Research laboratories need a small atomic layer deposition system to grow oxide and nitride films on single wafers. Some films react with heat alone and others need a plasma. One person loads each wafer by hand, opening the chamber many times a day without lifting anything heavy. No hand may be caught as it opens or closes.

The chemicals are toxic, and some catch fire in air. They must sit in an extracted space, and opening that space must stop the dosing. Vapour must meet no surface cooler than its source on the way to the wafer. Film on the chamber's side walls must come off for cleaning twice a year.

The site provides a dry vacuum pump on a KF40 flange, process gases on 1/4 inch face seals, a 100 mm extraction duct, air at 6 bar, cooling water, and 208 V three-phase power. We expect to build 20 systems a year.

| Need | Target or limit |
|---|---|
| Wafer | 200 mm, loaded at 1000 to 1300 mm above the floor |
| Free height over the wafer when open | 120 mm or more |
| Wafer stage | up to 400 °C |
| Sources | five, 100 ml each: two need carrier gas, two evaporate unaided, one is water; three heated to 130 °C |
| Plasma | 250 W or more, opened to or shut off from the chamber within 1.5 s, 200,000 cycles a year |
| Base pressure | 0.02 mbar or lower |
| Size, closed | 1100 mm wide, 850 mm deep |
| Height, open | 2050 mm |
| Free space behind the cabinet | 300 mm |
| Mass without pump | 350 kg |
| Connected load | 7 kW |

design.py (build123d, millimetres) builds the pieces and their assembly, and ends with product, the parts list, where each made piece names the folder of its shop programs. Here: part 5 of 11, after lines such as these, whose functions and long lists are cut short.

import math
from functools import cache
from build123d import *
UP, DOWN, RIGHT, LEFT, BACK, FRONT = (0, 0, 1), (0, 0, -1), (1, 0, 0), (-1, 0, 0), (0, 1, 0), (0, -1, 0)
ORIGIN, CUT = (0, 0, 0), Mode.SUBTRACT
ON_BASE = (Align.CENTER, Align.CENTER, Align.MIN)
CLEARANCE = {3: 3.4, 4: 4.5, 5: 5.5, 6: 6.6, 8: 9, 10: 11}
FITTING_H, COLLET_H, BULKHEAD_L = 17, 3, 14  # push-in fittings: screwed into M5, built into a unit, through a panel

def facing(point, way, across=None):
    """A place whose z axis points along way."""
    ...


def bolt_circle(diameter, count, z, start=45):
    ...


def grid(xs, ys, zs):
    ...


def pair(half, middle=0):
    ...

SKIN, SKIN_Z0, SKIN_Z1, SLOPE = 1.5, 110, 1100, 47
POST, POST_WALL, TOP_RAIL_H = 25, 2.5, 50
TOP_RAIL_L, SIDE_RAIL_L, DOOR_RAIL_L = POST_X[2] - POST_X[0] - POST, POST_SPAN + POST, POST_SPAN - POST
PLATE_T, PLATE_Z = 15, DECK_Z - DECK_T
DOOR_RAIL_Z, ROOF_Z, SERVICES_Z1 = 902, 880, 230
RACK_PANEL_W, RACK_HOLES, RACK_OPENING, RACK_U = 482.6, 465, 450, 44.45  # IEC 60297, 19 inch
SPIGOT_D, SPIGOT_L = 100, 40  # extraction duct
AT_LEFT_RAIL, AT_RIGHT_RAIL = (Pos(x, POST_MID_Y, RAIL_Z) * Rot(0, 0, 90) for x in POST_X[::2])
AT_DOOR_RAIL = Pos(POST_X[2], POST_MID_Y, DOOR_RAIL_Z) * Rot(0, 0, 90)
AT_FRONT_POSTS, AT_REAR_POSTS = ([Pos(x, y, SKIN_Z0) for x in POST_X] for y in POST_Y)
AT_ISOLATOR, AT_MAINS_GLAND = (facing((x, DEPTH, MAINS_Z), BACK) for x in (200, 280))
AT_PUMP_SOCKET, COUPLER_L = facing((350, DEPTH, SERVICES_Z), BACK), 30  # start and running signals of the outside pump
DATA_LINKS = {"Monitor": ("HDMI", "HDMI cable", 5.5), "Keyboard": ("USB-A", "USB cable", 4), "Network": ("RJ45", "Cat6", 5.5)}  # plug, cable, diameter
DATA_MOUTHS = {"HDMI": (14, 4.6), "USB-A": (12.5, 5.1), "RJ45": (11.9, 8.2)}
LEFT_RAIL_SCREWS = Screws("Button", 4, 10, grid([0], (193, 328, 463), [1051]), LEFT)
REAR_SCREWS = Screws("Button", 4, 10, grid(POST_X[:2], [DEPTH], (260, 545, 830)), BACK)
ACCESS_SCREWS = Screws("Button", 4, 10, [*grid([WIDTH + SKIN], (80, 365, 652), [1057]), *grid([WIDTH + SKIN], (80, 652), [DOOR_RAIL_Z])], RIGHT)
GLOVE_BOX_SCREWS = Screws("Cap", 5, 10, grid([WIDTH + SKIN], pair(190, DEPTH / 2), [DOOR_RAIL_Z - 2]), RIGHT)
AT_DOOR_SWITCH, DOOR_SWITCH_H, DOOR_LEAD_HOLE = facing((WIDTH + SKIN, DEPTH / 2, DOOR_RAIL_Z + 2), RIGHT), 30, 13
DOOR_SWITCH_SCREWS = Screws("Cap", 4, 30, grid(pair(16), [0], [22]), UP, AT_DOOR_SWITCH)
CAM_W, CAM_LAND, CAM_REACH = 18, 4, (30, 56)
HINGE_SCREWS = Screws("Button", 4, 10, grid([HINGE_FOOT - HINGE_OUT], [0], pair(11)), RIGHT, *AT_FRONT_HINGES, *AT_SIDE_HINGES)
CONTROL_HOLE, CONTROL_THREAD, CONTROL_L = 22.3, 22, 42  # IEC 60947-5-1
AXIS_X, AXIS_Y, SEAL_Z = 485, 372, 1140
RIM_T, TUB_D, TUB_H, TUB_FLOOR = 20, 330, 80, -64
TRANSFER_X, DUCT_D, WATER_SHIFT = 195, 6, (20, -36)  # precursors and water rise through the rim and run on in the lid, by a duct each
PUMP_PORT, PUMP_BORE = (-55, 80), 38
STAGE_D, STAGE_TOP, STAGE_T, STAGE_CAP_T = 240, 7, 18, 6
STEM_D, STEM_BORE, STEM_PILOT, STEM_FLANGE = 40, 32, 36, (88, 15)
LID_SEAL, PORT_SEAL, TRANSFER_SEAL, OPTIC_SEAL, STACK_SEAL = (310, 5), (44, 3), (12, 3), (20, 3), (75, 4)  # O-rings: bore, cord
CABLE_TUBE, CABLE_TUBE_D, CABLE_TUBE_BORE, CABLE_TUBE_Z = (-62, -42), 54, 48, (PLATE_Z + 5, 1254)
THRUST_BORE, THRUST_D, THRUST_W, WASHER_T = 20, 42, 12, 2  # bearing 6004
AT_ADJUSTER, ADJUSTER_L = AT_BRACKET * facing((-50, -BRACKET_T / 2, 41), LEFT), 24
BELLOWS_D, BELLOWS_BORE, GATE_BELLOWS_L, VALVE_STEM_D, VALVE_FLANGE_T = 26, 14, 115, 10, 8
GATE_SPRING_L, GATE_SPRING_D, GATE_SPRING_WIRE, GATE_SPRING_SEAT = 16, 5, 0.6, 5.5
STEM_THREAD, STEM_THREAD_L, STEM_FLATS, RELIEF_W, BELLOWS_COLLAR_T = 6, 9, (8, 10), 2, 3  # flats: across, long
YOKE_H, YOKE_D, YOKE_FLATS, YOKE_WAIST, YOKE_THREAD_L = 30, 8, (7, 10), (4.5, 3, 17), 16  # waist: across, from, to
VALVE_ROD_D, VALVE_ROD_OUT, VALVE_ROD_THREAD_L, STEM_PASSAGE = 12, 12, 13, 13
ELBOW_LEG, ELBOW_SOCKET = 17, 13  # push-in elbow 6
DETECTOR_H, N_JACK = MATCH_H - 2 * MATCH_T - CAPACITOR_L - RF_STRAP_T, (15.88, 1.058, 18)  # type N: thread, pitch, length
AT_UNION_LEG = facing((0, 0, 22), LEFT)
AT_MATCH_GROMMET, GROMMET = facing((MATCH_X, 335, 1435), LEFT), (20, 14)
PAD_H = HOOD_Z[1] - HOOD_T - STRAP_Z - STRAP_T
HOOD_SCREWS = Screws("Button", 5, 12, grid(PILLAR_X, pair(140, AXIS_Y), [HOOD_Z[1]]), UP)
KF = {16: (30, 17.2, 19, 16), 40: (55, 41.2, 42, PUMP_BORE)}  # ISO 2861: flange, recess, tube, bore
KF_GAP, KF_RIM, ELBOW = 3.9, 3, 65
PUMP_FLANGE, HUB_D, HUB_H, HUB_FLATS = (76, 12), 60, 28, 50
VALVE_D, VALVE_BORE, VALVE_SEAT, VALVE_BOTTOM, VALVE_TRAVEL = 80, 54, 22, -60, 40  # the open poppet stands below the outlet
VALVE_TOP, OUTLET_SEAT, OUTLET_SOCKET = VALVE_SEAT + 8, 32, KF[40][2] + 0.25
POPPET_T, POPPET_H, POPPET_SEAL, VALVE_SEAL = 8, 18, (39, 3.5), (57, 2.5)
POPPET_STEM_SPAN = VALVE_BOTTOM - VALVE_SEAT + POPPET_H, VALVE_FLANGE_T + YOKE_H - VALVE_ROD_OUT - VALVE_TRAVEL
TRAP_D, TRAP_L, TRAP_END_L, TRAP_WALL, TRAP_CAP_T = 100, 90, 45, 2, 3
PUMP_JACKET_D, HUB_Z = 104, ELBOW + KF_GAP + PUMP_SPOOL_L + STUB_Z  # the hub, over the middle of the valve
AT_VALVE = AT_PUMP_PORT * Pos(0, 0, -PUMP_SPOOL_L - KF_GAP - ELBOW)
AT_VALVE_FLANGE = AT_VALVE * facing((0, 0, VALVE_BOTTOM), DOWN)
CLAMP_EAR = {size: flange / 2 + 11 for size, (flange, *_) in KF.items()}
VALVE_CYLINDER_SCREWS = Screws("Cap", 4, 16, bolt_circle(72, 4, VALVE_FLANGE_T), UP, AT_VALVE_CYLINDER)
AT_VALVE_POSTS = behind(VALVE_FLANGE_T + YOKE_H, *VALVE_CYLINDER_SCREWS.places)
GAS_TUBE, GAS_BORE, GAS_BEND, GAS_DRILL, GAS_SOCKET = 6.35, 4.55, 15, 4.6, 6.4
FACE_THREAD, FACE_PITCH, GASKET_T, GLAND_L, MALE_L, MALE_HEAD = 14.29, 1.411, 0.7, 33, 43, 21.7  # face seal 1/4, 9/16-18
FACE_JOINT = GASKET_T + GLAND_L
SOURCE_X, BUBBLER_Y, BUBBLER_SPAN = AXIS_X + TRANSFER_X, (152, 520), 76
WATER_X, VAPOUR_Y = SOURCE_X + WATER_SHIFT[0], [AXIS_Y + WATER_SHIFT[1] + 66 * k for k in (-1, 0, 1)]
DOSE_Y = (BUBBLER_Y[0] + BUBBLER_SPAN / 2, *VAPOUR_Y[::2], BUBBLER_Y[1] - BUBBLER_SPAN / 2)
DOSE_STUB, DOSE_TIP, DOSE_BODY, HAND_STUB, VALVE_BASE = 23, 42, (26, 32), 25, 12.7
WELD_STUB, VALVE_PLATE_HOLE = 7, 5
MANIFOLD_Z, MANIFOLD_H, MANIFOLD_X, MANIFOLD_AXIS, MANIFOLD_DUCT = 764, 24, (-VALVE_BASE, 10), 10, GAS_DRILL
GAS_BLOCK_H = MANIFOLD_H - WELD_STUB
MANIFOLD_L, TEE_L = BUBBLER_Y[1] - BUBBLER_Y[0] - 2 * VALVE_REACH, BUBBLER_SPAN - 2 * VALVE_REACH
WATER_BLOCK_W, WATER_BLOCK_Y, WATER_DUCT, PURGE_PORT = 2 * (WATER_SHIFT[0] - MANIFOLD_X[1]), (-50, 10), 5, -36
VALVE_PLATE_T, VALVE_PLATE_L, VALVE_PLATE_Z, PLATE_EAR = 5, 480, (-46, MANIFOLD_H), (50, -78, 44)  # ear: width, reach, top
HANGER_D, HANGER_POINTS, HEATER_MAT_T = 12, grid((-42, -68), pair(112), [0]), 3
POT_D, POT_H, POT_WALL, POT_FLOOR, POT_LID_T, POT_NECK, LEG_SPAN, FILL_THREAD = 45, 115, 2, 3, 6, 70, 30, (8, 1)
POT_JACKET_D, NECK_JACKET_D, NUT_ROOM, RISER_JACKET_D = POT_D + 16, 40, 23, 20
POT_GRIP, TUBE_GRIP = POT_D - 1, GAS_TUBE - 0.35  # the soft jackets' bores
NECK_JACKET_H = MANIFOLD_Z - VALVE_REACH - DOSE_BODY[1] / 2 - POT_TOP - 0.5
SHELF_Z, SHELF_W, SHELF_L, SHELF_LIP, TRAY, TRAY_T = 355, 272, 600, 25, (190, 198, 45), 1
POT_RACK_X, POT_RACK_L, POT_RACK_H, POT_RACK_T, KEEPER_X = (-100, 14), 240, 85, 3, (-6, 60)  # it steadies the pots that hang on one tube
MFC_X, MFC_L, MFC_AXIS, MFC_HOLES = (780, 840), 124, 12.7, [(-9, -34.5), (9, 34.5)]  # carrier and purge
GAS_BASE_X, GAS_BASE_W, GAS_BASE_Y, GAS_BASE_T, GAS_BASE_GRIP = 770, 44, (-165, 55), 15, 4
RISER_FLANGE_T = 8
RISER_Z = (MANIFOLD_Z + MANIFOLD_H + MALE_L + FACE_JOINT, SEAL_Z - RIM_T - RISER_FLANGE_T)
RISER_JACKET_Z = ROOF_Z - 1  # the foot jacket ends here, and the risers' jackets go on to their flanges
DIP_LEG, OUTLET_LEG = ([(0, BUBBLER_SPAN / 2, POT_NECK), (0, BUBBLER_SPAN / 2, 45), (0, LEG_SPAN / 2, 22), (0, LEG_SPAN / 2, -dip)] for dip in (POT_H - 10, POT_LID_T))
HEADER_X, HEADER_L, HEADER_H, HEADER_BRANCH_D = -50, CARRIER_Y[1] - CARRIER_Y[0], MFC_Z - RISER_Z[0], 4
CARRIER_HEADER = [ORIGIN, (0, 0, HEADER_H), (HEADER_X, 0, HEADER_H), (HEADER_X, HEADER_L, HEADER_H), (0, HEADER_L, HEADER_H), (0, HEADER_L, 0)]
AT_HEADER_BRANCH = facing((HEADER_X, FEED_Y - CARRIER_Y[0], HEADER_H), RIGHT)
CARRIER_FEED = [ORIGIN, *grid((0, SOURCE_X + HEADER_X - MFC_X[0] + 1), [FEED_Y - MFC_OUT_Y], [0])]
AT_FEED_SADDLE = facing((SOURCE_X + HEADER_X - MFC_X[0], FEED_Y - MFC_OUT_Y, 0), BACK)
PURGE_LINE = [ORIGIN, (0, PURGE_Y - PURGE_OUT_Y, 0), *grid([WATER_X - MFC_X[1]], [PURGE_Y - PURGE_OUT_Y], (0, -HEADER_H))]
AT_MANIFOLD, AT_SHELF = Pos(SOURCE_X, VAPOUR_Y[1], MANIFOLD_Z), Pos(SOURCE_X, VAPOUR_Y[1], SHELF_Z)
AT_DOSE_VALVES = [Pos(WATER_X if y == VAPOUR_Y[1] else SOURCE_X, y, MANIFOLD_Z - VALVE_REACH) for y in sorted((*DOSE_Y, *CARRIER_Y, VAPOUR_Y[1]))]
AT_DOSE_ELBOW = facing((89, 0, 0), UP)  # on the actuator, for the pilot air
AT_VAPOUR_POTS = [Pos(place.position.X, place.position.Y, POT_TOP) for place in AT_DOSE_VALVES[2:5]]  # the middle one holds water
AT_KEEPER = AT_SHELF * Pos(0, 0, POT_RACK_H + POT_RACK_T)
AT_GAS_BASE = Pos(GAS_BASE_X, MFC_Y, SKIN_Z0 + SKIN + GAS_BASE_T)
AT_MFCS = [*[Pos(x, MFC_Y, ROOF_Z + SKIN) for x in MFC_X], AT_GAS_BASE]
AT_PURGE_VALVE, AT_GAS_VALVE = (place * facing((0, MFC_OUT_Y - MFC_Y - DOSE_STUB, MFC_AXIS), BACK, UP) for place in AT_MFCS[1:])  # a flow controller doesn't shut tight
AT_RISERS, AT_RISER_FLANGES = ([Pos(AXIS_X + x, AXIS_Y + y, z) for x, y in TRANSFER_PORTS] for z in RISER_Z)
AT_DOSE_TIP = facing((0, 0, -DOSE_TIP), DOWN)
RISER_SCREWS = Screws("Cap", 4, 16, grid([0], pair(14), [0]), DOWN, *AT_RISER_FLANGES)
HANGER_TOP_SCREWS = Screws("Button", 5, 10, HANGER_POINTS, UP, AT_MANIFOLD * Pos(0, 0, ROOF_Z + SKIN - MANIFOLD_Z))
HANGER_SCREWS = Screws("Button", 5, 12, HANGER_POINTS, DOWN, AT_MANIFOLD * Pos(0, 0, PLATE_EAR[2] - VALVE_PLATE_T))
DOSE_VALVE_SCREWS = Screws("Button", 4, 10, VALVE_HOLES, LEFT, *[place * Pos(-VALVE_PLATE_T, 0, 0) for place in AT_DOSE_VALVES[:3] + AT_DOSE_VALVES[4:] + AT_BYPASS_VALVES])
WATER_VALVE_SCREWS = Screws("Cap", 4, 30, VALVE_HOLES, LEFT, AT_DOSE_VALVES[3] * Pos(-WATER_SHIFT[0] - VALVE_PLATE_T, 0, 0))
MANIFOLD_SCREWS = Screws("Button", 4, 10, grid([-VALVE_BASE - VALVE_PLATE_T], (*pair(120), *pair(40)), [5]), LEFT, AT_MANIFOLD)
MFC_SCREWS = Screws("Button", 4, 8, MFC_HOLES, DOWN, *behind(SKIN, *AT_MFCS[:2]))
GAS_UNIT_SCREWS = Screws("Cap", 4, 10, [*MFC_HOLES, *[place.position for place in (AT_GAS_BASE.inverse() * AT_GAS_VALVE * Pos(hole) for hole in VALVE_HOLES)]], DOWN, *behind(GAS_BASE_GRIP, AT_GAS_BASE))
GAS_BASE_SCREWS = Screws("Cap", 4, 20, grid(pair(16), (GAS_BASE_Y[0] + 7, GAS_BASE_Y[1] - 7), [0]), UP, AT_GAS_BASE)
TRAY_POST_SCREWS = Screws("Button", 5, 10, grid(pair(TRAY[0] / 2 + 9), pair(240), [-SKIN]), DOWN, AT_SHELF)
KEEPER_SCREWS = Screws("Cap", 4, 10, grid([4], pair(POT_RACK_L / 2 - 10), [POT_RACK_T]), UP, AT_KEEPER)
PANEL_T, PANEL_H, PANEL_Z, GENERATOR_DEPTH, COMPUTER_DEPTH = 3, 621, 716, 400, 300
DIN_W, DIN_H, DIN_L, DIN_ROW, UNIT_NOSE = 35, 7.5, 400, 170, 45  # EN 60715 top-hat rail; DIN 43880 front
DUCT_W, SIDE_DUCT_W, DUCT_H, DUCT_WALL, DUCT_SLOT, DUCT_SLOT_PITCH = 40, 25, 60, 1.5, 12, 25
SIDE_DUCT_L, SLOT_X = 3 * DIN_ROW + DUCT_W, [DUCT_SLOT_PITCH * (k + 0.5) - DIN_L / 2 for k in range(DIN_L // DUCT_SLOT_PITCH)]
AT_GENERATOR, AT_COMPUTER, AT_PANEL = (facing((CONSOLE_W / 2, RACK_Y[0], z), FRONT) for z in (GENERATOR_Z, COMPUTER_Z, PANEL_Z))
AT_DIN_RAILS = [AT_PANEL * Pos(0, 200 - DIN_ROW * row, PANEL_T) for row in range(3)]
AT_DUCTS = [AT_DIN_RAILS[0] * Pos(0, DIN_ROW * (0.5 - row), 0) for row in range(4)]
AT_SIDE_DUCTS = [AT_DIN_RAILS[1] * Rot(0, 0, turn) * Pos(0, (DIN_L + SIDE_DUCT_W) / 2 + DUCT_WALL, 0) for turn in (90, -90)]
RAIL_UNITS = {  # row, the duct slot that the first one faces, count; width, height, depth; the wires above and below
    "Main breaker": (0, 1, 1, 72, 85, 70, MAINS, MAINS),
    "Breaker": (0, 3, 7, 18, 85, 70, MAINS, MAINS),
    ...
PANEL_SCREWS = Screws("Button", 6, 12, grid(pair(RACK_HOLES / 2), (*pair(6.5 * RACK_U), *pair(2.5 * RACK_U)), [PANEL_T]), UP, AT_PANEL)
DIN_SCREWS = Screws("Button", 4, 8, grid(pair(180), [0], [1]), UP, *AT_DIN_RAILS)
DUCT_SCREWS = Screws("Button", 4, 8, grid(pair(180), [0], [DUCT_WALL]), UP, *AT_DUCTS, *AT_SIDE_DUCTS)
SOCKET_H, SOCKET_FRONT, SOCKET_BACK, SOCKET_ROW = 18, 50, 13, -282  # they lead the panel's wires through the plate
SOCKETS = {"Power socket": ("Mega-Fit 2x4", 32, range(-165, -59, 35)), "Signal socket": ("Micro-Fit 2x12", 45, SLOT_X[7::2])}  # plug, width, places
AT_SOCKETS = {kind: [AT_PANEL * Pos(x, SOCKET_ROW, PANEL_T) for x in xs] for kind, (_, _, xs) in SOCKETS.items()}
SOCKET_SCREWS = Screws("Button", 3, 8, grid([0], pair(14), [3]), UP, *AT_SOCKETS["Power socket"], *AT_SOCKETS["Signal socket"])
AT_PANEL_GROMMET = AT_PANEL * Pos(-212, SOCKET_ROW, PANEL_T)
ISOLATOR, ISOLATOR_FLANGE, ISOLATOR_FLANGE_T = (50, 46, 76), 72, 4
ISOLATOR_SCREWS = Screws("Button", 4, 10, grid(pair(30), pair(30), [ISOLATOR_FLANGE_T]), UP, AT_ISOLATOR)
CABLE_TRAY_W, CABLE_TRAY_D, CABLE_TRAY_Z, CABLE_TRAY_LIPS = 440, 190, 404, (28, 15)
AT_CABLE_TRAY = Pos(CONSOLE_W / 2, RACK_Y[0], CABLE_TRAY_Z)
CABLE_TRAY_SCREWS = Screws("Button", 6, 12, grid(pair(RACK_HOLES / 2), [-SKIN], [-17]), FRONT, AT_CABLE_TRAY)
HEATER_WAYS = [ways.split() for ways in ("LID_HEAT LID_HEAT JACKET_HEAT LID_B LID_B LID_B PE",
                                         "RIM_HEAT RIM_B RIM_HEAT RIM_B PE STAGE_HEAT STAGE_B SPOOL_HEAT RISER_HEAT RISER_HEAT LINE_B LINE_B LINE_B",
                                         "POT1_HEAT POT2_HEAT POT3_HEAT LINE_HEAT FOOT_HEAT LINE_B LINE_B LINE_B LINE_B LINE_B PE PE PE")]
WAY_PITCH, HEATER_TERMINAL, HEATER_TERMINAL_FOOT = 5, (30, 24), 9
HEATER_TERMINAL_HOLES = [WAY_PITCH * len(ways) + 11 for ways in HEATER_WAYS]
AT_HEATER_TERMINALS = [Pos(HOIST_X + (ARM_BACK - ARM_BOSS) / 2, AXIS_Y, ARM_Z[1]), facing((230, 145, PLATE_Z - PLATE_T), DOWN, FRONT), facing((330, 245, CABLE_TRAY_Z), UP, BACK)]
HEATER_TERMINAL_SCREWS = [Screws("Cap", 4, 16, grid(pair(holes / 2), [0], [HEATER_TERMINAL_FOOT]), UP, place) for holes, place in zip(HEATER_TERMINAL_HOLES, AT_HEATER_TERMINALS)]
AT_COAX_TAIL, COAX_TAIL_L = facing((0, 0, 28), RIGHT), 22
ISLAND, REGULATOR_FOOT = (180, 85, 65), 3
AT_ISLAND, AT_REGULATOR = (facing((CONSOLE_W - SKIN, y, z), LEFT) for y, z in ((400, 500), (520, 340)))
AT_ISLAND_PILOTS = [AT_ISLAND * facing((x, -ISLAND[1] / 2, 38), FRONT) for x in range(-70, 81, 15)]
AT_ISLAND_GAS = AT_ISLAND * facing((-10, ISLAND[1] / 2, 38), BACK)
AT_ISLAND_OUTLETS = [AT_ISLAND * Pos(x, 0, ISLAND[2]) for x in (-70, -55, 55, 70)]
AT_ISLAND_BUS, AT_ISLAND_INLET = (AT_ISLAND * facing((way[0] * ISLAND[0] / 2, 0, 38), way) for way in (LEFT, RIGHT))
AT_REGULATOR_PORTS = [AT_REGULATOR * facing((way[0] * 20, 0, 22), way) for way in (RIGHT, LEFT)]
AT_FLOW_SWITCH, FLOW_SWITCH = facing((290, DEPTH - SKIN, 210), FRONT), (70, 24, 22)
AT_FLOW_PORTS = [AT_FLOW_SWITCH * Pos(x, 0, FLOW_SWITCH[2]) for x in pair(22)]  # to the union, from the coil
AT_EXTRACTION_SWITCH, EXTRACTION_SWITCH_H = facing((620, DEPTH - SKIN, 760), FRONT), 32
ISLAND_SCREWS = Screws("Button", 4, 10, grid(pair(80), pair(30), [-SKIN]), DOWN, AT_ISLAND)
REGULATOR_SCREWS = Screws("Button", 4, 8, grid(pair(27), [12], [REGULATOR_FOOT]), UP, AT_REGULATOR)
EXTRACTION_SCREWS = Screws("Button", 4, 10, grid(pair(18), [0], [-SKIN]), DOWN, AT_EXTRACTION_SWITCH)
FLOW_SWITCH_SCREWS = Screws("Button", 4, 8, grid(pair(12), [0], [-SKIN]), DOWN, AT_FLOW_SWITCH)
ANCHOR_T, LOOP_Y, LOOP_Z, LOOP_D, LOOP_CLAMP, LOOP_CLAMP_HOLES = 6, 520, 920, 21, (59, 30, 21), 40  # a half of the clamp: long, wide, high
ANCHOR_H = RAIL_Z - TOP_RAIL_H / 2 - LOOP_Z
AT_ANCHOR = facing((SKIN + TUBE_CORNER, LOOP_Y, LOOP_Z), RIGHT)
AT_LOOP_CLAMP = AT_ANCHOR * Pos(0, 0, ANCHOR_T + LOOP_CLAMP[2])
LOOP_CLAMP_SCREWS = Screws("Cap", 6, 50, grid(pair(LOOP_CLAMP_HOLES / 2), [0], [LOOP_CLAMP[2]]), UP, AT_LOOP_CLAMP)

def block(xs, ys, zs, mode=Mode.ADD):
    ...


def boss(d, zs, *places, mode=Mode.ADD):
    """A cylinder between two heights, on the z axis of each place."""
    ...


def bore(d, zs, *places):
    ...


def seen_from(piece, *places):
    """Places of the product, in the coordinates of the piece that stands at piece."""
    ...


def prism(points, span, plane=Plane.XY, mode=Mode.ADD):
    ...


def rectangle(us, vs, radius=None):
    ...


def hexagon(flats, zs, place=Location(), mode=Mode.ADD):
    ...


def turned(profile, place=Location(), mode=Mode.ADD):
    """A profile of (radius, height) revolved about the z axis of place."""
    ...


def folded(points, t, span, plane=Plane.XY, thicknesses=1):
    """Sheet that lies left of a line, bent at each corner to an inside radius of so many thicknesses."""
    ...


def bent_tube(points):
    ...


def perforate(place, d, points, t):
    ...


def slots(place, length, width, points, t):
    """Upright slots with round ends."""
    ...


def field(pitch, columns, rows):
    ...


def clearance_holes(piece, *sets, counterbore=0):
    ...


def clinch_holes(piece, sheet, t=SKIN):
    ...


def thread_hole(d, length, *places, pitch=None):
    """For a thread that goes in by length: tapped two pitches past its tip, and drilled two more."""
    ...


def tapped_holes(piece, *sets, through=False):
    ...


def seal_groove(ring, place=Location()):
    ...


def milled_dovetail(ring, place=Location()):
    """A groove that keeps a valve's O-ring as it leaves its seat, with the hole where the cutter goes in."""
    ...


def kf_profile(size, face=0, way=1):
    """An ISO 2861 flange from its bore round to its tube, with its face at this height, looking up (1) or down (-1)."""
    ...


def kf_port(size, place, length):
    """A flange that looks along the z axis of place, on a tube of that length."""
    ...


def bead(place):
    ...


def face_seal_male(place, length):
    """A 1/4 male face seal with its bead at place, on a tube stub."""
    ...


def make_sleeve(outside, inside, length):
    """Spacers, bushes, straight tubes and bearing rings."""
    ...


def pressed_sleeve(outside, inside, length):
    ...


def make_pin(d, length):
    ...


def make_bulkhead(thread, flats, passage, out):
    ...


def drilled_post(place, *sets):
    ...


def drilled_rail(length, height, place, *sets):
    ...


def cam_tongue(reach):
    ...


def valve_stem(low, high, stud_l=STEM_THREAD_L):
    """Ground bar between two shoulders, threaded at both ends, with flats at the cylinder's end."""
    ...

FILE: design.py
def make_pump_line_jacket(side):  # round the valve, its clamp, the spool's hub and the roots of the four stubs
    with BuildPart() as jacket:
        r, body, tube, hub, ear = PUMP_JACKET_D / 2, (VALVE_D - 1) / 2, KF[40][2] / 2, HUB_D / 2, CLAMP_EAR[40] + 6.5
        (under, over), (low, top), bottom = pair(9, ELBOW + KF_GAP / 2), pair(HUB_H / 2, HUB_Z), VALVE_BOTTOM + 1
        turned([(body, bottom), (r, bottom, 4), (r, top, 4), (hub, top), (hub, low), (tube, low, 3), (tube, over), (ear, over), (ear, under), (tube, under), (tube, VALVE_TOP, 3), (body, VALVE_TOP)])
        bore(KF[40][2], (0, r), facing(ORIGIN, BACK))
        for plane in (Plane.XZ, Plane.YZ):
            slots(plane.location, HUB_H + KF[16][2], KF[16][2], [(0, top)], PUMP_JACKET_D)
        jacket_half(side)
    return jacket.part


def make_valve_body():
    with BuildPart() as body:
        turned([*kf_profile(40, ELBOW), (KF[40][2] / 2, VALVE_TOP, 2), (VALVE_D / 2, VALVE_TOP), (VALVE_D / 2, VALVE_BOTTOM), (VALVE_BORE / 2, VALVE_BOTTOM),
                (VALVE_BORE / 2, VALVE_SEAT), (PUMP_BORE / 2, VALVE_SEAT)])
        bore(PUMP_BORE, (0, ELBOW), facing(ORIGIN, BACK))
        bore(OUTLET_SOCKET, (OUTLET_SEAT, ELBOW), facing(ORIGIN, BACK))
        seal_groove(VALVE_SEAL, facing((0, 0, VALVE_BOTTOM), DOWN))
        thread_hole(VALVE_CYLINDER_SCREWS.d, YOKE_THREAD_L, *seen_from(AT_VALVE, *AT_VALVE_POSTS))
    return body.part


def make_valve_outlet():
    with BuildPart() as outlet:
        kf_port(40, Location(), ELBOW - OUTLET_SEAT)
    return outlet.part


def make_poppet():
    with BuildPart() as poppet:
        boss(VALVE_BORE - 3, (-POPPET_T, 0))
        boss(BELLOWS_BORE - 1, (-POPPET_H, 0))
        thread_hole(STEM_THREAD, STEM_THREAD_L, facing((0, 0, -POPPET_H), DOWN))
        milled_dovetail(POPPET_SEAL)
    return poppet.part


def make_poppet_stem():
    with BuildPart() as stem:
        valve_stem(*POPPET_STEM_SPAN)
    return stem.part


def make_valve_flange():
    with BuildPart() as flange:
        boss(VALVE_D, (0, VALVE_FLANGE_T))
        bore(STEM_PASSAGE, (0, VALVE_FLANGE_T))
        bore(CLEARANCE[VALVE_CYLINDER_SCREWS.d], (-VALVE_FLANGE_T, 0), *seen_from(AT_VALVE_FLANGE, *AT_VALVE_POSTS))
    return flange.part


@cache
def make_trap_end():
    with BuildPart() as end:
        kf_port(40, Location(), TRAP_END_L)
    return end.part


def make_trap_cap():
    return make_sleeve(TRAP_D, KF[40][2] + 0.2, TRAP_CAP_T)


@cache
def make_trap_baffle():
    with BuildPart() as baffle:
        boss(TRAP_D - 2 * TRAP_WALL, (0, SKIN))
        block(pair(TRAP_D), (25, TRAP_D), (0, SKIN), CUT)
    return baffle.part


# ================================================================ precursors and gas
@cache
def make_face_seal_body():
    with BuildPart() as body:
        face_seal_male(Location(), MALE_L)
        bore(GAS_BORE, (-MALE_L, 0))
    return body.part


@cache
def make_face_seal_gasket():  # its retainer clips over the gland's nose
    with BuildPart() as gasket:
        boss(12.7, (0, GASKET_T + 2.5))
        bore(11.4, (GASKET_T, GASKET_T + 2.5))
        bore(5.6, (0, GASKET_T))
    return gasket.part


@cache
def make_face_seal_gland():
    with BuildPart() as gland:
        turned([(0, 0.4), (5.7, 0.4), (5.7, 3), (6.3, 3), (6.3, 4.8), (4.45, 4.8), (4.45, 22), (GAS_TUBE / 2, 24), (GAS_TUBE / 2, GLAND_L), (0, GLAND_L)])
        bead(facing(ORIGIN, DOWN))
        bore(GAS_BORE, (0, GLAND_L))
    return gland.part


@cache
def make_face_seal_nut():
    with BuildPart() as nut:
        hexagon(19.05, (-12.7, 7.9))
        bore(FACE_THREAD, (-12.7, 4.8))
        bore(9.1, (0, 7.9))
    return nut.part


@cache
def make_face_seal_cap():
    with BuildPart() as cap:
        hexagon(19.05, (-12, 8))
        bore(FACE_THREAD, (-12, 0))
    return cap.part


def weld_stubs(*places):
    boss(GAS_TUBE, (0, WELD_STUB), *places)

def make_manifold():
    with BuildPart() as manifold:
        valves, riser = [facing((0, y - VAPOUR_Y[1], 0), DOWN) for y in DOSE_Y], Pos(0, AXIS_Y - VAPOUR_Y[1], GAS_BLOCK_H)
        block(MANIFOLD_X, pair(MANIFOLD_L / 2), (0, GAS_BLOCK_H))
        weld_stubs(*valves, riser, *[facing((0, way[1] * MANIFOLD_L / 2, MANIFOLD_AXIS), way) for way in (FRONT, BACK)])
        bore(MANIFOLD_DUCT, pair(MANIFOLD_L / 2 + WELD_STUB), facing((0, 0, MANIFOLD_AXIS), BACK))
        bore(GAS_DRILL, (-MANIFOLD_AXIS, WELD_STUB), *valves)
        bore(GAS_DRILL, (MANIFOLD_AXIS - GAS_BLOCK_H, WELD_STUB), riser)
        tapped_holes(AT_MANIFOLD, MANIFOLD_SCREWS)
    return manifold.part


@cache
def make_carrier_tee():
    with BuildPart() as tee:
        block(pair(VALVE_BASE), pair(TEE_L / 2), (0, GAS_BLOCK_H))
        weld_stubs(facing(ORIGIN, DOWN), (0, 0, GAS_BLOCK_H), facing((0, TEE_L / 2, MANIFOLD_AXIS), BACK))
        bore(GAS_DRILL, (-WELD_STUB, MANIFOLD_H))
        bore(GAS_DRILL, (0, TEE_L / 2 + WELD_STUB), facing((0, 0, MANIFOLD_AXIS), BACK))
    return tee.part


def make_water_block():
    with BuildPart() as water:
        block(pair(WATER_BLOCK_W / 2), WATER_BLOCK_Y, (0, GAS_BLOCK_H))
        weld_stubs(facing(ORIGIN, DOWN), *grid([0], (0, PURGE_PORT), [GAS_BLOCK_H]))
        bore(WATER_DUCT, (WATER_BLOCK_Y[0], WATER_DUCT / 2), facing((0, 0, MANIFOLD_AXIS), BACK))
        bore(GAS_DRILL, (-WELD_STUB, MANIFOLD_H))
        bore(GAS_DRILL, (MANIFOLD_AXIS, MANIFOLD_H), (0, PURGE_PORT))
    return water.part


def make_valve_spacer():
    with BuildPart() as spacer:
        block((-VALVE_BASE - WATER_SHIFT[0], -VALVE_BASE), pair(DOSE_BODY[0] / 2), pair(DOSE_BODY[1] / 2))
        clearance_holes(AT_DOSE_VALVES[3], WATER_VALVE_SCREWS)
    return spacer.part


def make_valve_plate():  # it carries and warms the valves and the manifold
    width, reach, top = PLATE_EAR
    with BuildPart() as plate:
        prism(rectangle(pair(VALVE_PLATE_L / 2), VALVE_PLATE_Z, 3), (-VALVE_BASE - VALVE_PLATE_T, -VALVE_BASE), Plane.YZ)
        for _, y, _ in HANGER_POINTS[:2]:
            folded([(-VALVE_BASE, VALVE_PLATE_Z[1]), (-VALVE_BASE, top), (reach, top)], VALVE_PLATE_T, pair(width / 2, y), Plane.XZ, 1.5)
        clearance_holes(AT_MANIFOLD, HANGER_SCREWS, MANIFOLD_SCREWS)
        bore(VALVE_PLATE_HOLE, (-VALVE_PLATE_T, 0), *seen_from(AT_MANIFOLD, *DOSE_VALVE_SCREWS.places, *WATER_VALVE_SCREWS.places))  # wide, for the welds' shrinkage
    return plate.part


@cache
def make_manifold_hanger():
    with BuildPart() as hanger:
        length = ROOF_Z - MANIFOLD_Z - PLATE_EAR[2]
        boss(HANGER_D, (0, length))
        thread_hole(HANGER_SCREWS.d, HANGER_TOP_SCREWS.length, facing(ORIGIN, DOWN), Pos(0, 0, length))
    return hanger.part


def valve_actuator():
    """The bonnet nut, which frees the diaphragm, the spring-shut actuator, and the threads in the valve's base."""
    actuator = facing(ORIGIN, RIGHT)
    hexagon(22, (VALVE_BASE, 28), actuator)
    turned([(0, 28), (19, 28, 2), (19, 82, 2), (5, 82), (5, 95, 2), (0, 95)], actuator)
    boss(8, (0, ELBOW_LEG), AT_DOSE_ELBOW)
    bore(2.5, (0, ELBOW_LEG), AT_DOSE_ELBOW)
    perforate(actuator * Pos(0, 0, 82), 3, grid([0], pair(12), [0]), 3)  # vents of the spring's room
    tapped_holes(AT_GAS_VALVE, GAS_UNIT_SCREWS)


@cache
def make_dose_valve():
    with BuildPart() as valve:
        block(pair(VALVE_BASE), pair(DOSE_BODY[0] / 2), pair(DOSE_BODY[1] / 2))
        boss(GAS_TUBE, (0, DOSE_STUB))
        face_seal_male(AT_DOSE_TIP, DOSE_TIP)
        valve_actuator()
        bore(GAS_BORE, (-DOSE_TIP, DOSE_STUB))
    return valve.part


@cache
def make_bypass_valve():
    with BuildPart() as valve:
        block(pair(VALVE_BASE), pair(DOSE_BODY[1] / 2), pair(DOSE_BODY[0] / 2))
        boss(GAS_TUBE, pair(DOSE_STUB), facing(ORIGIN, BACK))
        valve_actuator()
        bore(GAS_BORE, pair(DOSE_STUB), facing(ORIGIN, BACK))
    return valve.part


@cache
def make_hand_valve():
    with BuildPart() as valve:
        bonnet = facing(ORIGIN, RIGHT)
        block(pair(11), pair(11), pair(12))
        boss(GAS_TUBE, pair(HAND_STUB))
        hexagon(19, (11, 28), bonnet)
        boss(14, (28, 42), bonnet)
        bore(6.1, (20, 42), bonnet)
        bore(GAS_BORE, pair(HAND_STUB))
    return valve.part


@cache
def make_handwheel():
    with BuildPart() as wheel:
        turned([(0, 20), (3, 20), (3, 42), (20, 42, 2), (20, 54, 3), (12, 58), (0, 58)])
        bore(10, (42, 58), *bolt_circle(46, 8, 0))
    return wheel.part


@cache
def make_pot():
    with BuildPart() as pot:
        r, top = POT_D / 2, POT_H - POT_LID_T
        turned([(0, 0), (r, 0, 2), (r, top), (r - POT_WALL, top), (r - POT_WALL, POT_FLOOR, 1), (0, POT_FLOOR)])
    return pot.part


@cache
def make_bubbler_lid():
    with BuildPart() as lid:
        boss(POT_D, (-POT_LID_T, 0))
        boss(14, (0, 14))
        bore(FILL_THREAD[0], (-POT_LID_T, 14))
        bore(GAS_SOCKET, (-POT_LID_T, 0), *grid([0], pair(LEG_SPAN / 2), [0]))
    return lid.part


@cache
def make_fill_plug():
    with BuildPart() as plug:
        boss(FILL_THREAD[0], (-10, 22))
        hexagon(17, (0, 18))
    return plug.part


def gas_tube(points):
    with BuildPart() as tube:
        bent_tube(points)
    return tube.part


def make_carrier_header():
    with BuildPart() as header:
        bent_tube(CARRIER_HEADER)
        bore(HEADER_BRANCH_D, (0, GAS_TUBE), AT_HEADER_BRANCH)
    return header.part


def make_carrier_feed():
    with BuildPart() as feed:
        bent_tube(CARRIER_FEED)
        bore(GAS_SOCKET, pair(GAS_TUBE), AT_FEED_SADDLE)
    return feed.part


def make_purge_line():
    return gas_tube(PURGE_LINE)


def make_manifold_heater():
    back = -VALVE_BASE - VALVE_PLATE_T
    with BuildPart() as heater:
        prism(rectangle(pair(VALVE_PLATE_L / 2), VALVE_PLATE_Z, 3), (back - HEATER_MAT_T, back), Plane.YZ)
        block((back - 10, back), pair(12), pair(8))
        bore(9, (0, 10), *seen_from(AT_MANIFOLD, *DOSE_VALVE_SCREWS.places, *WATER_VALVE_SCREWS.places, *MANIFOLD_SCREWS.places))
    return heater.part


def jacket_neck(valve):
    """Hollows the jacket for the hand valve that stands at valve, its bonnet and the face seal above it."""
    bore(GAS_TUBE, (-HAND_STUB, 0), valve)
    prism(rectangle(pair(11), pair(11)), pair(12), Plane(valve), CUT)
    bore(NUT_ROOM, (12, NECK_JACKET_H), valve)
    bore(NUT_ROOM, (0, NECK_JACKET_D), valve * facing(ORIGIN, RIGHT))


def jacket_half(side):
    """A jacket is strapped on in two halves, on the left (-1) and the right (1): the one toward the partition holds the heater, the other insulates."""
    block((0, -side * POT_JACKET_D), pair(2 * POT_JACKET_D), pair(2 * NECK_JACKET_H), CUT)


@cache
def make_pot_jacket(side):  # wound closer toward the dose valve, so that the vapour meets ever warmer walls
    with BuildPart() as jacket:
        r, neck = POT_JACKET_D / 2, NECK_JACKET_D / 2
        turned([(POT_GRIP / 2, 2 - POT_H), (r, 2 - POT_H), (r, 8, 4), (neck, 18), (neck, NECK_JACKET_H, 3), (GAS_TUBE / 2, NECK_JACKET_H), (GAS_TUBE / 2, 0), (POT_GRIP / 2, 0)])
        jacket_neck(Pos(0, 0, POT_NECK + HAND_STUB))
        jacket_half(side)
    return jacket.part


def make_bubbler_jacket(side):  # it follows the outlet leg
    with BuildPart() as jacket:
        r, outlet, hood = POT_JACKET_D / 2, (0, -BUBBLER_SPAN / 2), 38
        turned([(0, 2 - POT_H), (r, 2 - POT_H), (r, hood + 8, 4), (0, hood + 8)])
        boss(NECK_JACKET_D, (12, NECK_JACKET_H), outlet)
        bore(POT_GRIP, (-POT_H, hood))
        for hand in (-1, 1):
            with BuildLine() as leg:
                FilletPolyline(*[(0, hand * y, z) for _, y, z in OUTLET_LEG], radius=GAS_BEND)
            with BuildSketch(Plane(leg.line @ 0)):
                Circle(GAS_TUBE / 2 + 0.5)
            sweep(mode=CUT)
        jacket_neck(Pos(*outlet, POT_NECK + HAND_STUB) * Rot(0, 0, -90))
        jacket_half(side)
    return jacket.part


def make_foot_jacket(side):  # round the face seals of both risers
    span, height = math.hypot(*WATER_SHIFT), RISER_JACKET_Z - MANIFOLD_Z - MANIFOLD_H
    with BuildPart() as jacket:
        with BuildSketch():
            SlotCenterToCenter(span, NECK_JACKET_D - 4, rotation=90)
        extrude(amount=height)
        bore(TUBE_GRIP, (0, height), *grid([0], pair(span / 2), [0]))
        bore(NUT_ROOM, (MALE_L - MALE_HEAD - 1, MALE_L + FACE_JOINT - 8), *grid([0], pair(span / 2), [0]))
        jacket_half(side)
    return jacket.part


@cache
def make_riser_jacket(side):
    with BuildPart() as jacket:
        turned(rectangle((TUBE_GRIP / 2, RISER_JACKET_D / 2), (RISER_JACKET_Z - RISER_Z[0], RISER_Z[1] - RISER_Z[0])))
        jacket_half(side)
    return jacket.part


def make_gas_base():
    with BuildPart() as base:
        prism(rectangle(pair(GAS_BASE_W / 2), GAS_BASE_Y, 3), (-GAS_BASE_T, 0))
        clearance_holes(AT_GAS_BASE, GAS_BASE_SCREWS)
        clearance_holes(AT_GAS_BASE, GAS_UNIT_SCREWS, counterbore=GAS_BASE_T)
    return base.part


def make_riser_flange():
    with BuildPart() as flange:
        boss(40, (0, RISER_FLANGE_T))
        weld_stubs(facing(ORIGIN, DOWN))
        bore(GAS_DRILL, (-WELD_STUB, RISER_FLANGE_T))
        seal_groove(TRANSFER_SEAL, Pos(0, 0, RISER_FLANGE_T))
        clearance_holes(AT_RISER_FLANGES[0], RISER_SCREWS)
    return flange.part


@cache
def make_flow_controller():
    with BuildPart() as controller:
        block(pair(14), pair(40), (0, 26))
        prism(rectangle(pair(13), pair(38), 3), (26, 125))
        for way in (FRONT, BACK):
            face_seal_male(facing((0, way[1] * MFC_L / 2, MFC_AXIS), way), 25)
        bore(GAS_BORE, pair(MFC_L / 2), facing((0, 0, MFC_AXIS), BACK))
        tapped_holes(AT_MFCS[0], MFC_SCREWS)
    return controller.part


def make_tray_shelf():
    with BuildPart() as shelf:
        x = SHELF_W / 2
        folded([(x, -SHELF_LIP), (x, 0), (-x, 0), (-x, -SHELF_LIP)], SKIN, pair(SHELF_L / 2), Plane.XZ)
        clearance_holes(AT_SHELF, TRAY_POST_SCREWS)
    return shelf.part


def make_shelf_leg():
    with BuildPart() as leg:
        floor = SKIN_Z0 + SKIN - SHELF_Z
        block(pair(SHELF_L / 2), (floor, -2 * SKIN), (0, SKIN))
        for middle in pair(SHELF_L / 4):
            prism(rectangle(pair(SHELF_L / 4 - 25, middle), (floor + 30, -30), 10), (0, SKIN), mode=CUT)
    return leg.part


@cache
def make_tray_post():
    with BuildPart() as post:
        turned([(0, 0), (8, 0), (8, 55, 1), (0, 55)])
        tapped_holes(Pos(TRAY_POST_SCREWS.places[0].position) * Pos(0, 0, SKIN), TRAY_POST_SCREWS)
    return post.part


@cache
def make_drip_tray():
    with BuildPart() as tray:
        x = TRAY[0] / 2
        folded([(-x, TRAY[2]), (-x, 0), (x, 0), (x, TRAY[2])], TRAY_T, pair(TRAY[1] / 2 - TRAY_T), Plane.XZ)
    return tray.part


@cache
def make_tray_end():  # seal-welded all round; the tray then holds 1.6 l
    with BuildPart() as end:
        x = TRAY[0] / 2
        prism([(-x, TRAY[2]), (-x, 0, 2 * TRAY_T), (x, 0, 2 * TRAY_T), (x, TRAY[2])], (TRAY[1] / 2 - TRAY_T, TRAY[1] / 2), Plane.XZ)
    return end.part


def pot_notches(piece, way):
    """Round the three vapour pots, open along way."""
    for place, d in zip(seen_from(piece, *AT_VAPOUR_POTS), (POT_JACKET_D, POT_D, POT_JACKET_D)):
        with BuildSketch(Plane(place)) as notch:
            SlotCenterPoint((way * POT_D / 2, 0), (0, 0), d + 0.5)
        extrude(notch.sketch, -POT_H, mode=CUT)


def make_pot_rack():
    with BuildPart() as rack:
        folded([(POT_RACK_X[0], 0), (POT_RACK_X[0], POT_RACK_H), (POT_RACK_X[1], POT_RACK_H)], POT_RACK_T, pair(POT_RACK_L / 2), Plane.XZ)
        pot_notches(AT_SHELF, 1)
        tapped_holes(AT_SHELF, KEEPER_SCREWS)
    return rack.part


def make_pot_keeper():
    with BuildPart() as keeper:
        prism(rectangle(KEEPER_X, pair(POT_RACK_L / 2), 3), (0, POT_RACK_T))
        pot_notches(AT_KEEPER, -1)
        clearance_holes(AT_KEEPER, KEEPER_SCREWS)
    return keeper.part


# ================================================================ electrics
def make_rack_unit(units, depth, place, screws, inlet, *jacks):
    with BuildPart() as unit:
        half = units * RACK_U / 2 - 0.4
        block(pair(RACK_PANEL_W / 2), pair(half), (0, PANEL_T))
        block(pair(215), pair(half - 1), (-depth, 0))
        prism(rectangle((-180, -105), pair(14), 2), (PANEL_T - 1, PANEL_T), mode=CUT)  # display
        boss(12, (PANEL_T, PANEL_T + 2), (-50, 0), (-25, 0))
        for x, z in ((95, PANEL_T), (10, -depth)):
            slots(Pos(x, 0, z), half + 15, 4, field(9, 18, 1), 2)
        prism(rectangle(pair(15), pair(11), 2), (-2, 0), Plane(*seen_from(place, inlet)))
        for jack in seen_from(place, *jacks):
            boss(N_JACK[0], (0, N_JACK[2]), jack)
        for x in pair(205):
            prism([(-32, PANEL_T), (-32, 35, 8), (32, 35, 8), (32, PANEL_T), (26, PANEL_T), (26, 29, 2), (-26, 29, 2), (-26, PANEL_T)], pair(4, x), Plane.YZ)
        clearance_holes(place, screws)
    return unit.part


def make_mounting_plate():
    with BuildPart() as plate:
        prism(rectangle(pair(RACK_PANEL_W / 2), pair(PANEL_H / 2), 3), (0, PANEL_T))
        for _, width, xs in SOCKETS.values():
            for x in xs:
                prism(rectangle(pair(width / 2 - 1.7, x), pair(SOCKET_H / 2 + 0.3, SOCKET_ROW), 0.5), (0, PANEL_T), mode=CUT)
        bore(GROMMET[0], (-PANEL_T, 0), *seen_from(AT_PANEL, AT_PANEL_GROMMET))
        clearance_holes(AT_PANEL, PANEL_SCREWS)
        tapped_holes(AT_PANEL, DIN_SCREWS, DUCT_SCREWS, SOCKET_SCREWS)
    return plate.part


@cache
def make_din_rail():
    with BuildPart() as rail:
        lip = DIN_H - 1
        folded([(-DIN_W / 2, lip), (-13.5, lip), (-13.5, 0), (13.5, 0), (13.5, lip), (DIN_W / 2, lip)], 1, pair(DIN_L / 2), Plane.YZ)
        clearance_holes(AT_DIN_RAILS[0], DIN_SCREWS)
    return rail.part


def duct_beads(length, width, mode):
    """The lid's two beads, and the grooves that they snap into."""
    for side in (-1, 1):
        prism([(side * (width / 2 - deep), DUCT_H - down) for deep, down in ((0, 6), (0.6, 4.5), (0, 3.9))], pair(length / 2), Plane.YZ, mode)


def slotted_duct(length, width):
    block(pair(length / 2), pair(width / 2), (0, DUCT_H))
    block(pair(length / 2), pair(width / 2 - DUCT_WALL), (DUCT_WALL, DUCT_H), CUT)
    duct_beads(length, width, CUT)
    with Locations(*[(x, y, 10) for x, y in field(DUCT_SLOT_PITCH, length // DUCT_SLOT_PITCH, 1)]):
        Box(DUCT_SLOT, width, DUCT_H, align=ON_BASE, mode=CUT)


def make_wire_duct():
    with BuildPart() as duct:
        slotted_duct(DIN_L, DUCT_W)
        clearance_holes(AT_DUCTS[0], DUCT_SCREWS)
    return duct.part


def make_side_duct():
    with BuildPart() as duct:
        slotted_duct(SIDE_DUCT_L, SIDE_DUCT_W)
        for x, _ in field(DIN_ROW, len(AT_DUCTS), 1):  # fingers broken out toward the cross ducts
            block(pair(DUCT_W / 2, x), (-SIDE_DUCT_W, 0), (6, DUCT_H), CUT)
        clearance_holes(AT_SIDE_DUCTS[0], DUCT_SCREWS)
    return duct.part


def make_duct_lid(length, width):
    with BuildPart() as lid:
        block(pair(length / 2), pair(width / 2 + 1), (DUCT_H - 6, DUCT_H + 1))
        block(pair(length / 2), pair(width / 2), (0, DUCT_H), CUT)
        duct_beads(length, width, Mode.ADD)
    return lid.part


def make_rail_unit(unit):
    width, height, depth, above, below = RAIL_UNITS[unit][3:]
    with BuildPart() as case:
        y, nose, upper, lower = height / 2, UNIT_NOSE / 2, above + 6, below + 6
        prism([(-y, 4), (y, 4), (y, upper), (nose, upper), (nose, depth, 2), (-nose, depth, 2), (-nose, lower), (-y, lower)], pair(width / 2), Plane.YZ)
        block(pair(width), pair(15), (0, DIN_H), CUT)
        block(pair(width), pair(DIN_W / 2), (DIN_H - 1, DIN_H), CUT)
        for edge, shoulder in ((y - 5, upper), (5 - y, lower)):  # wells of the terminal screws
            perforate(Pos(0, edge, shoulder), 4, field(7, int(width // 7), 1), 3)
        if unit.lower().endswith("breaker"):
            prism([(-4, depth), (8, depth), (12, depth + 9, 1), (7, depth + 11, 1)], pair(width / 2 - 2), Plane.YZ)
        elif unit in ("Reset button", "Temperature limiter"):
            boss(12, (depth, depth + 5))
        elif unit in ("Heater relay", "Twin heater relay", "Power supply"):  # cooling fins
            with Locations(*[(x, 0, depth) for x, _ in field(5, int(width // 5) - 1, 1)]):
                Box(3, UNIT_NOSE, 60, mode=CUT)
        else:  # the window of the status lamps
            block(pair(width / 2 - 4), (11, 17), (depth - 1, depth), CUT)
    return case.part


def make_isolator():
    width, height, depth = ISOLATOR
    with BuildPart() as isolator:
        prism(rectangle(pair(width / 2), pair(height / 2), 3), (-depth, 0))
        prism(rectangle(pair(ISOLATOR_FLANGE / 2), pair(ISOLATOR_FLANGE / 2), 5), (0, ISOLATOR_FLANGE_T))
        bore(8.1, (-10, ISOLATOR_FLANGE_T))
        clearance_holes(AT_ISOLATOR, ISOLATOR_SCREWS)
    return isolator.part


def make_isolator_knob():
    with BuildPart() as knob:
        turned([(0, -10), (4, -10), (4, ISOLATOR_FLANGE_T), (25, ISOLATOR_FLANGE_T), (25, 14, 2), (0, 14)])
        prism([(-22, 14), (22, 14), (22, 32, 4), (-22, 32, 4)], pair(6), Plane.YZ)
        bore(8, pair(6), facing((0, 11, 23), RIGHT))  # takes a padlock
    return knob.part


def make_cable_tray():
    with BuildPart() as tray:
        front, rear = CABLE_TRAY_LIPS
        folded([(CABLE_TRAY_D, -rear), (CABLE_TRAY_D, 0), (-SKIN, 0), (-SKIN, -front)], SKIN, pair(CABLE_TRAY_W / 2), Plane.YZ)
        prism(rectangle(pair(RACK_PANEL_W / 2), (-front, -6), 2), (0, SKIN), Plane.XZ)
        terminal = seen_from(AT_CABLE_TRAY, AT_HEATER_TERMINALS[2])[0].position
        with Locations(*[hole for hole in grid(range(-200, 201, 20), range(31, 172, 20), [0]) if abs(hole[0] - terminal.X) > 20]):  # ties go round the bars between these
            Box(10, 10, 2 * SKIN, mode=CUT)
        clearance_holes(AT_CABLE_TRAY, CABLE_TRAY_SCREWS)
        clinch_holes(AT_CABLE_TRAY, "Cable tray-1")
    return tray.part


def make_heater_terminal(k):
    (width, height), ways = HEATER_TERMINAL, len(HEATER_WAYS[k])
    with BuildPart() as terminal:
        prism(rectangle(pair(HEATER_TERMINAL_HOLES[k] / 2 + 6), pair(width / 2), 3), (0, height))
        perforate(Pos(0, 0, height), 3.5, [(x, y) for x, _ in field(WAY_PITCH, ways, 1) for y in pair(9)], 5)  # wells of the terminal screws
        for y in pair(2.5):  # two channels for the bridges
            block(pair(WAY_PITCH * ways / 2 - 1), pair(1.5, y), (height - 2, height), CUT)
        clearance_holes(AT_HEATER_TERMINALS[k], HEATER_TERMINAL_SCREWS[k], counterbore=height)
    return terminal.part


def make_umbilical_anchor():
    with BuildPart() as anchor:
        block(pair(LOOP_CLAMP[0] / 2), (-LOOP_CLAMP[1] / 2, ANCHOR_H), (0, ANCHOR_T))
        fillet(anchor.edges().filter_by(Axis.Z).group_by(Axis.Y)[0], 5)
        tapped_holes(AT_ANCHOR, LOOP_CLAMP_SCREWS)
    return anchor.part


def make_umbilical_clamp():
    length, width, height = LOOP_CLAMP
    with BuildPart() as half:
        prism(rectangle(pair(length / 2), pair(width / 2), 5), (0, height))
        r, end = LOOP_D / 2, width / 2
        turned([(0, -end), (r + 3, -end), (r, 5 - end), (r, end - 5), (r + 3, end), (0, end)], facing(ORIGIN, BACK), CUT)
        clearance_holes(AT_LOOP_CLAMP, LOOP_CLAMP_SCREWS)
    return half.part


def make_socket(kind):
    half = SOCKETS[kind][1] / 2
    with BuildPart() as socket:
        block(pair(half), pair(SOCKET_H / 2), (0, SOCKET_FRONT))
        block(pair(half - 2), pair(SOCKET_H / 2), (-SOCKET_BACK, 0))
        prism(rectangle(pair(6), pair(19), 2), (0, 3))
        clearance_holes(AT_SOCKETS[kind][0], SOCKET_SCREWS)
    return socket.part


def make_data_socket(name):
    wide, high = DATA_MOUTHS[DATA_LINKS[name][0]]
    with BuildPart() as coupler:
        turned([(0, -COUPLER_L), (CONTROL_THREAD / 2, -COUPLER_L), (CONTROL_THREAD / 2, 0), (14, 0), (14, 4, 1), (0, 4)])
        block(pair(wide / 2), pair(high / 2), (-9, 4), CUT)
    return coupler.part


def make_pump_socket():  # IEC 61076-2-101, M12 A-coded
    with BuildPart() as socket:
        turned([(0, -BULKHEAD_L), (6, -BULKHEAD_L), (6, 0), (7.5, 0), (7.5, 13, 0.5), (6, 13), (6, 4), (4.05, 4), (4.05, 12), (0, 12)])
        hexagon(17, (0, 4))
        bore(1.1, (5, 12), *bolt_circle(5, 4, 0))
    return socket.part


def make_coax_plug():
    with BuildPart() as elbow:
        turned([(0, 8), (10, 8), (10, 22), (7, 22), (7, 35, 1), (0, 35)])
        boss(8, (0, COAX_TAIL_L), AT_COAX_TAIL)
        bore(N_JACK[0], (0, N_JACK[2]))
    return elbow.part

def make_elbow_union():
    straight = make_bulkhead(12, 17, 4.6, 16)
    with BuildPart() as union:
        add(straight)
        turned([(0, 16), (6, 16), (6, 28, 3), (0, 28)])
        boss(11, (0, ELBOW_LEG), AT_UNION_LEG)
        bore(4.6, (0, 24), Location(), AT_UNION_LEG)
    return union.part


def collets(piece, *places):
    ports = seen_from(piece, *places)
    boss(10, (0, COLLET_H), *ports)
    bore(3, (-10, COLLET_H), *ports)


def make_valve_island():
    length, width, height = ISLAND
    with BuildPart() as island:
        block(pair(length / 2), pair(width / 2), (0, height))
        with Locations(*[(x, 25, height) for x, _ in field(10.5, 17, 1)]):  # solenoids
            Box(10, 28, 12, align=ON_BASE)
        collets(AT_ISLAND, AT_ISLAND_INLET, AT_ISLAND_GAS, *AT_ISLAND_PILOTS, *AT_ISLAND_OUTLETS)
        tapped_holes(AT_ISLAND, ISLAND_SCREWS)
    return island.part


def make_regulator():
    with BuildPart() as regulator:
        prism(rectangle(pair(33), pair(18), 3), (0, REGULATOR_FOOT))
        block(pair(20), pair(18), (0, 41))
        turned([(0, -55), (14, -55, 2), (14, -18), (17, -18), (17, 80, 8), (0, 80)], facing((0, 0, 22), BACK))  # knob above, bowl below
        collets(AT_REGULATOR, *AT_REGULATOR_PORTS)
        clearance_holes(AT_REGULATOR, REGULATOR_SCREWS)
    return regulator.part


def make_flow_switch():
    length, width, height = FLOW_SWITCH
    with BuildPart() as switch:
        prism(rectangle(pair(length / 2), pair(width / 2), 3), (0, height))
        collets(AT_FLOW_SWITCH, *AT_FLOW_PORTS)
        tapped_holes(AT_FLOW_SWITCH, FLOW_SWITCH_SCREWS)
    return switch.part


def make_extraction_switch():
    with BuildPart() as switch:
        turned([(0, 0), (28, 0), (28, 18, 2), (20, 18), (20, EXTRACTION_SWITCH_H, 3), (0, EXTRACTION_SWITCH_H)])
        tapped_holes(AT_EXTRACTION_SWITCH, EXTRACTION_SCREWS)
    return switch.part


# ================================================================ plain lengths, sleeves and plugs
def make_post():
    return drilled_post(AT_FRONT_POSTS[0])


def make_corner_post():
    return drilled_post(AT_FRONT_POSTS[2], ACCESS_SCREWS)


def make_rear_post():
    return drilled_post(AT_REAR_POSTS[0], REAR_SCREWS)


def make_hinge_post():
    return drilled_post(AT_REAR_POSTS[2], ACCESS_SCREWS, HINGE_SCREWS)


def make_left_rail():
    return drilled_rail(SIDE_RAIL_L, TOP_RAIL_H, AT_LEFT_RAIL, LEFT_RAIL_SCREWS)


def make_right_rail():
    return drilled_rail(SIDE_RAIL_L, TOP_RAIL_H, AT_RIGHT_RAIL, ACCESS_SCREWS)


def make_door_rail():
    drilled = drilled_rail(DOOR_RAIL_L, POST, AT_DOOR_RAIL, GLOVE_BOX_SCREWS, DOOR_SWITCH_SCREWS)
    with BuildPart() as rail:
        add(drilled)
        bore(DOOR_LEAD_HOLE, (-2 * POST, 0), *seen_from(AT_DOOR_RAIL, AT_DOOR_SWITCH))
    return rail.part


def make_extraction_spigot():
    return make_sleeve(SPIGOT_D, SPIGOT_D - 2 * SKIN, SPIGOT_L)


def make_hood_pad():
    return make_sleeve(16, HOOD_SCREWS.d, PAD_H)


def make_latch_cam():
    return cam_tongue(CAM_REACH[0])


def make_handle_cam():
    return cam_tongue(CAM_REACH[1])


def make_chamber_spacer():
    return make_sleeve(24, CLEARANCE[8], SEAL_Z - RIM_T - PLATE_Z)


def make_stage_cap():
    return make_sleeve(STAGE_D, STEM_PILOT + 0.3, STAGE_CAP_T)


def make_duct_plug():
    return make_pin(DUCT_D - 0.05, 10)


def make_cable_tube():
    return pressed_sleeve(CABLE_TUBE_D + 0.06, CABLE_TUBE_BORE, CABLE_TUBE_Z[1] - CABLE_TUBE_Z[0])


def make_column_washer():  # it holds the bearing on when the cylinder pulls
    return make_sleeve(25, CLEARANCE[6], WASHER_T)


def make_adjuster_sleeve():
    return make_sleeve(13, CLEARANCE[6], ADJUSTER_L)


def make_gate_spring():  # the envelope of its coils
    return make_sleeve(GATE_SPRING_D, GATE_SPRING_D - 2 * GATE_SPRING_WIRE, GATE_SPRING_L)
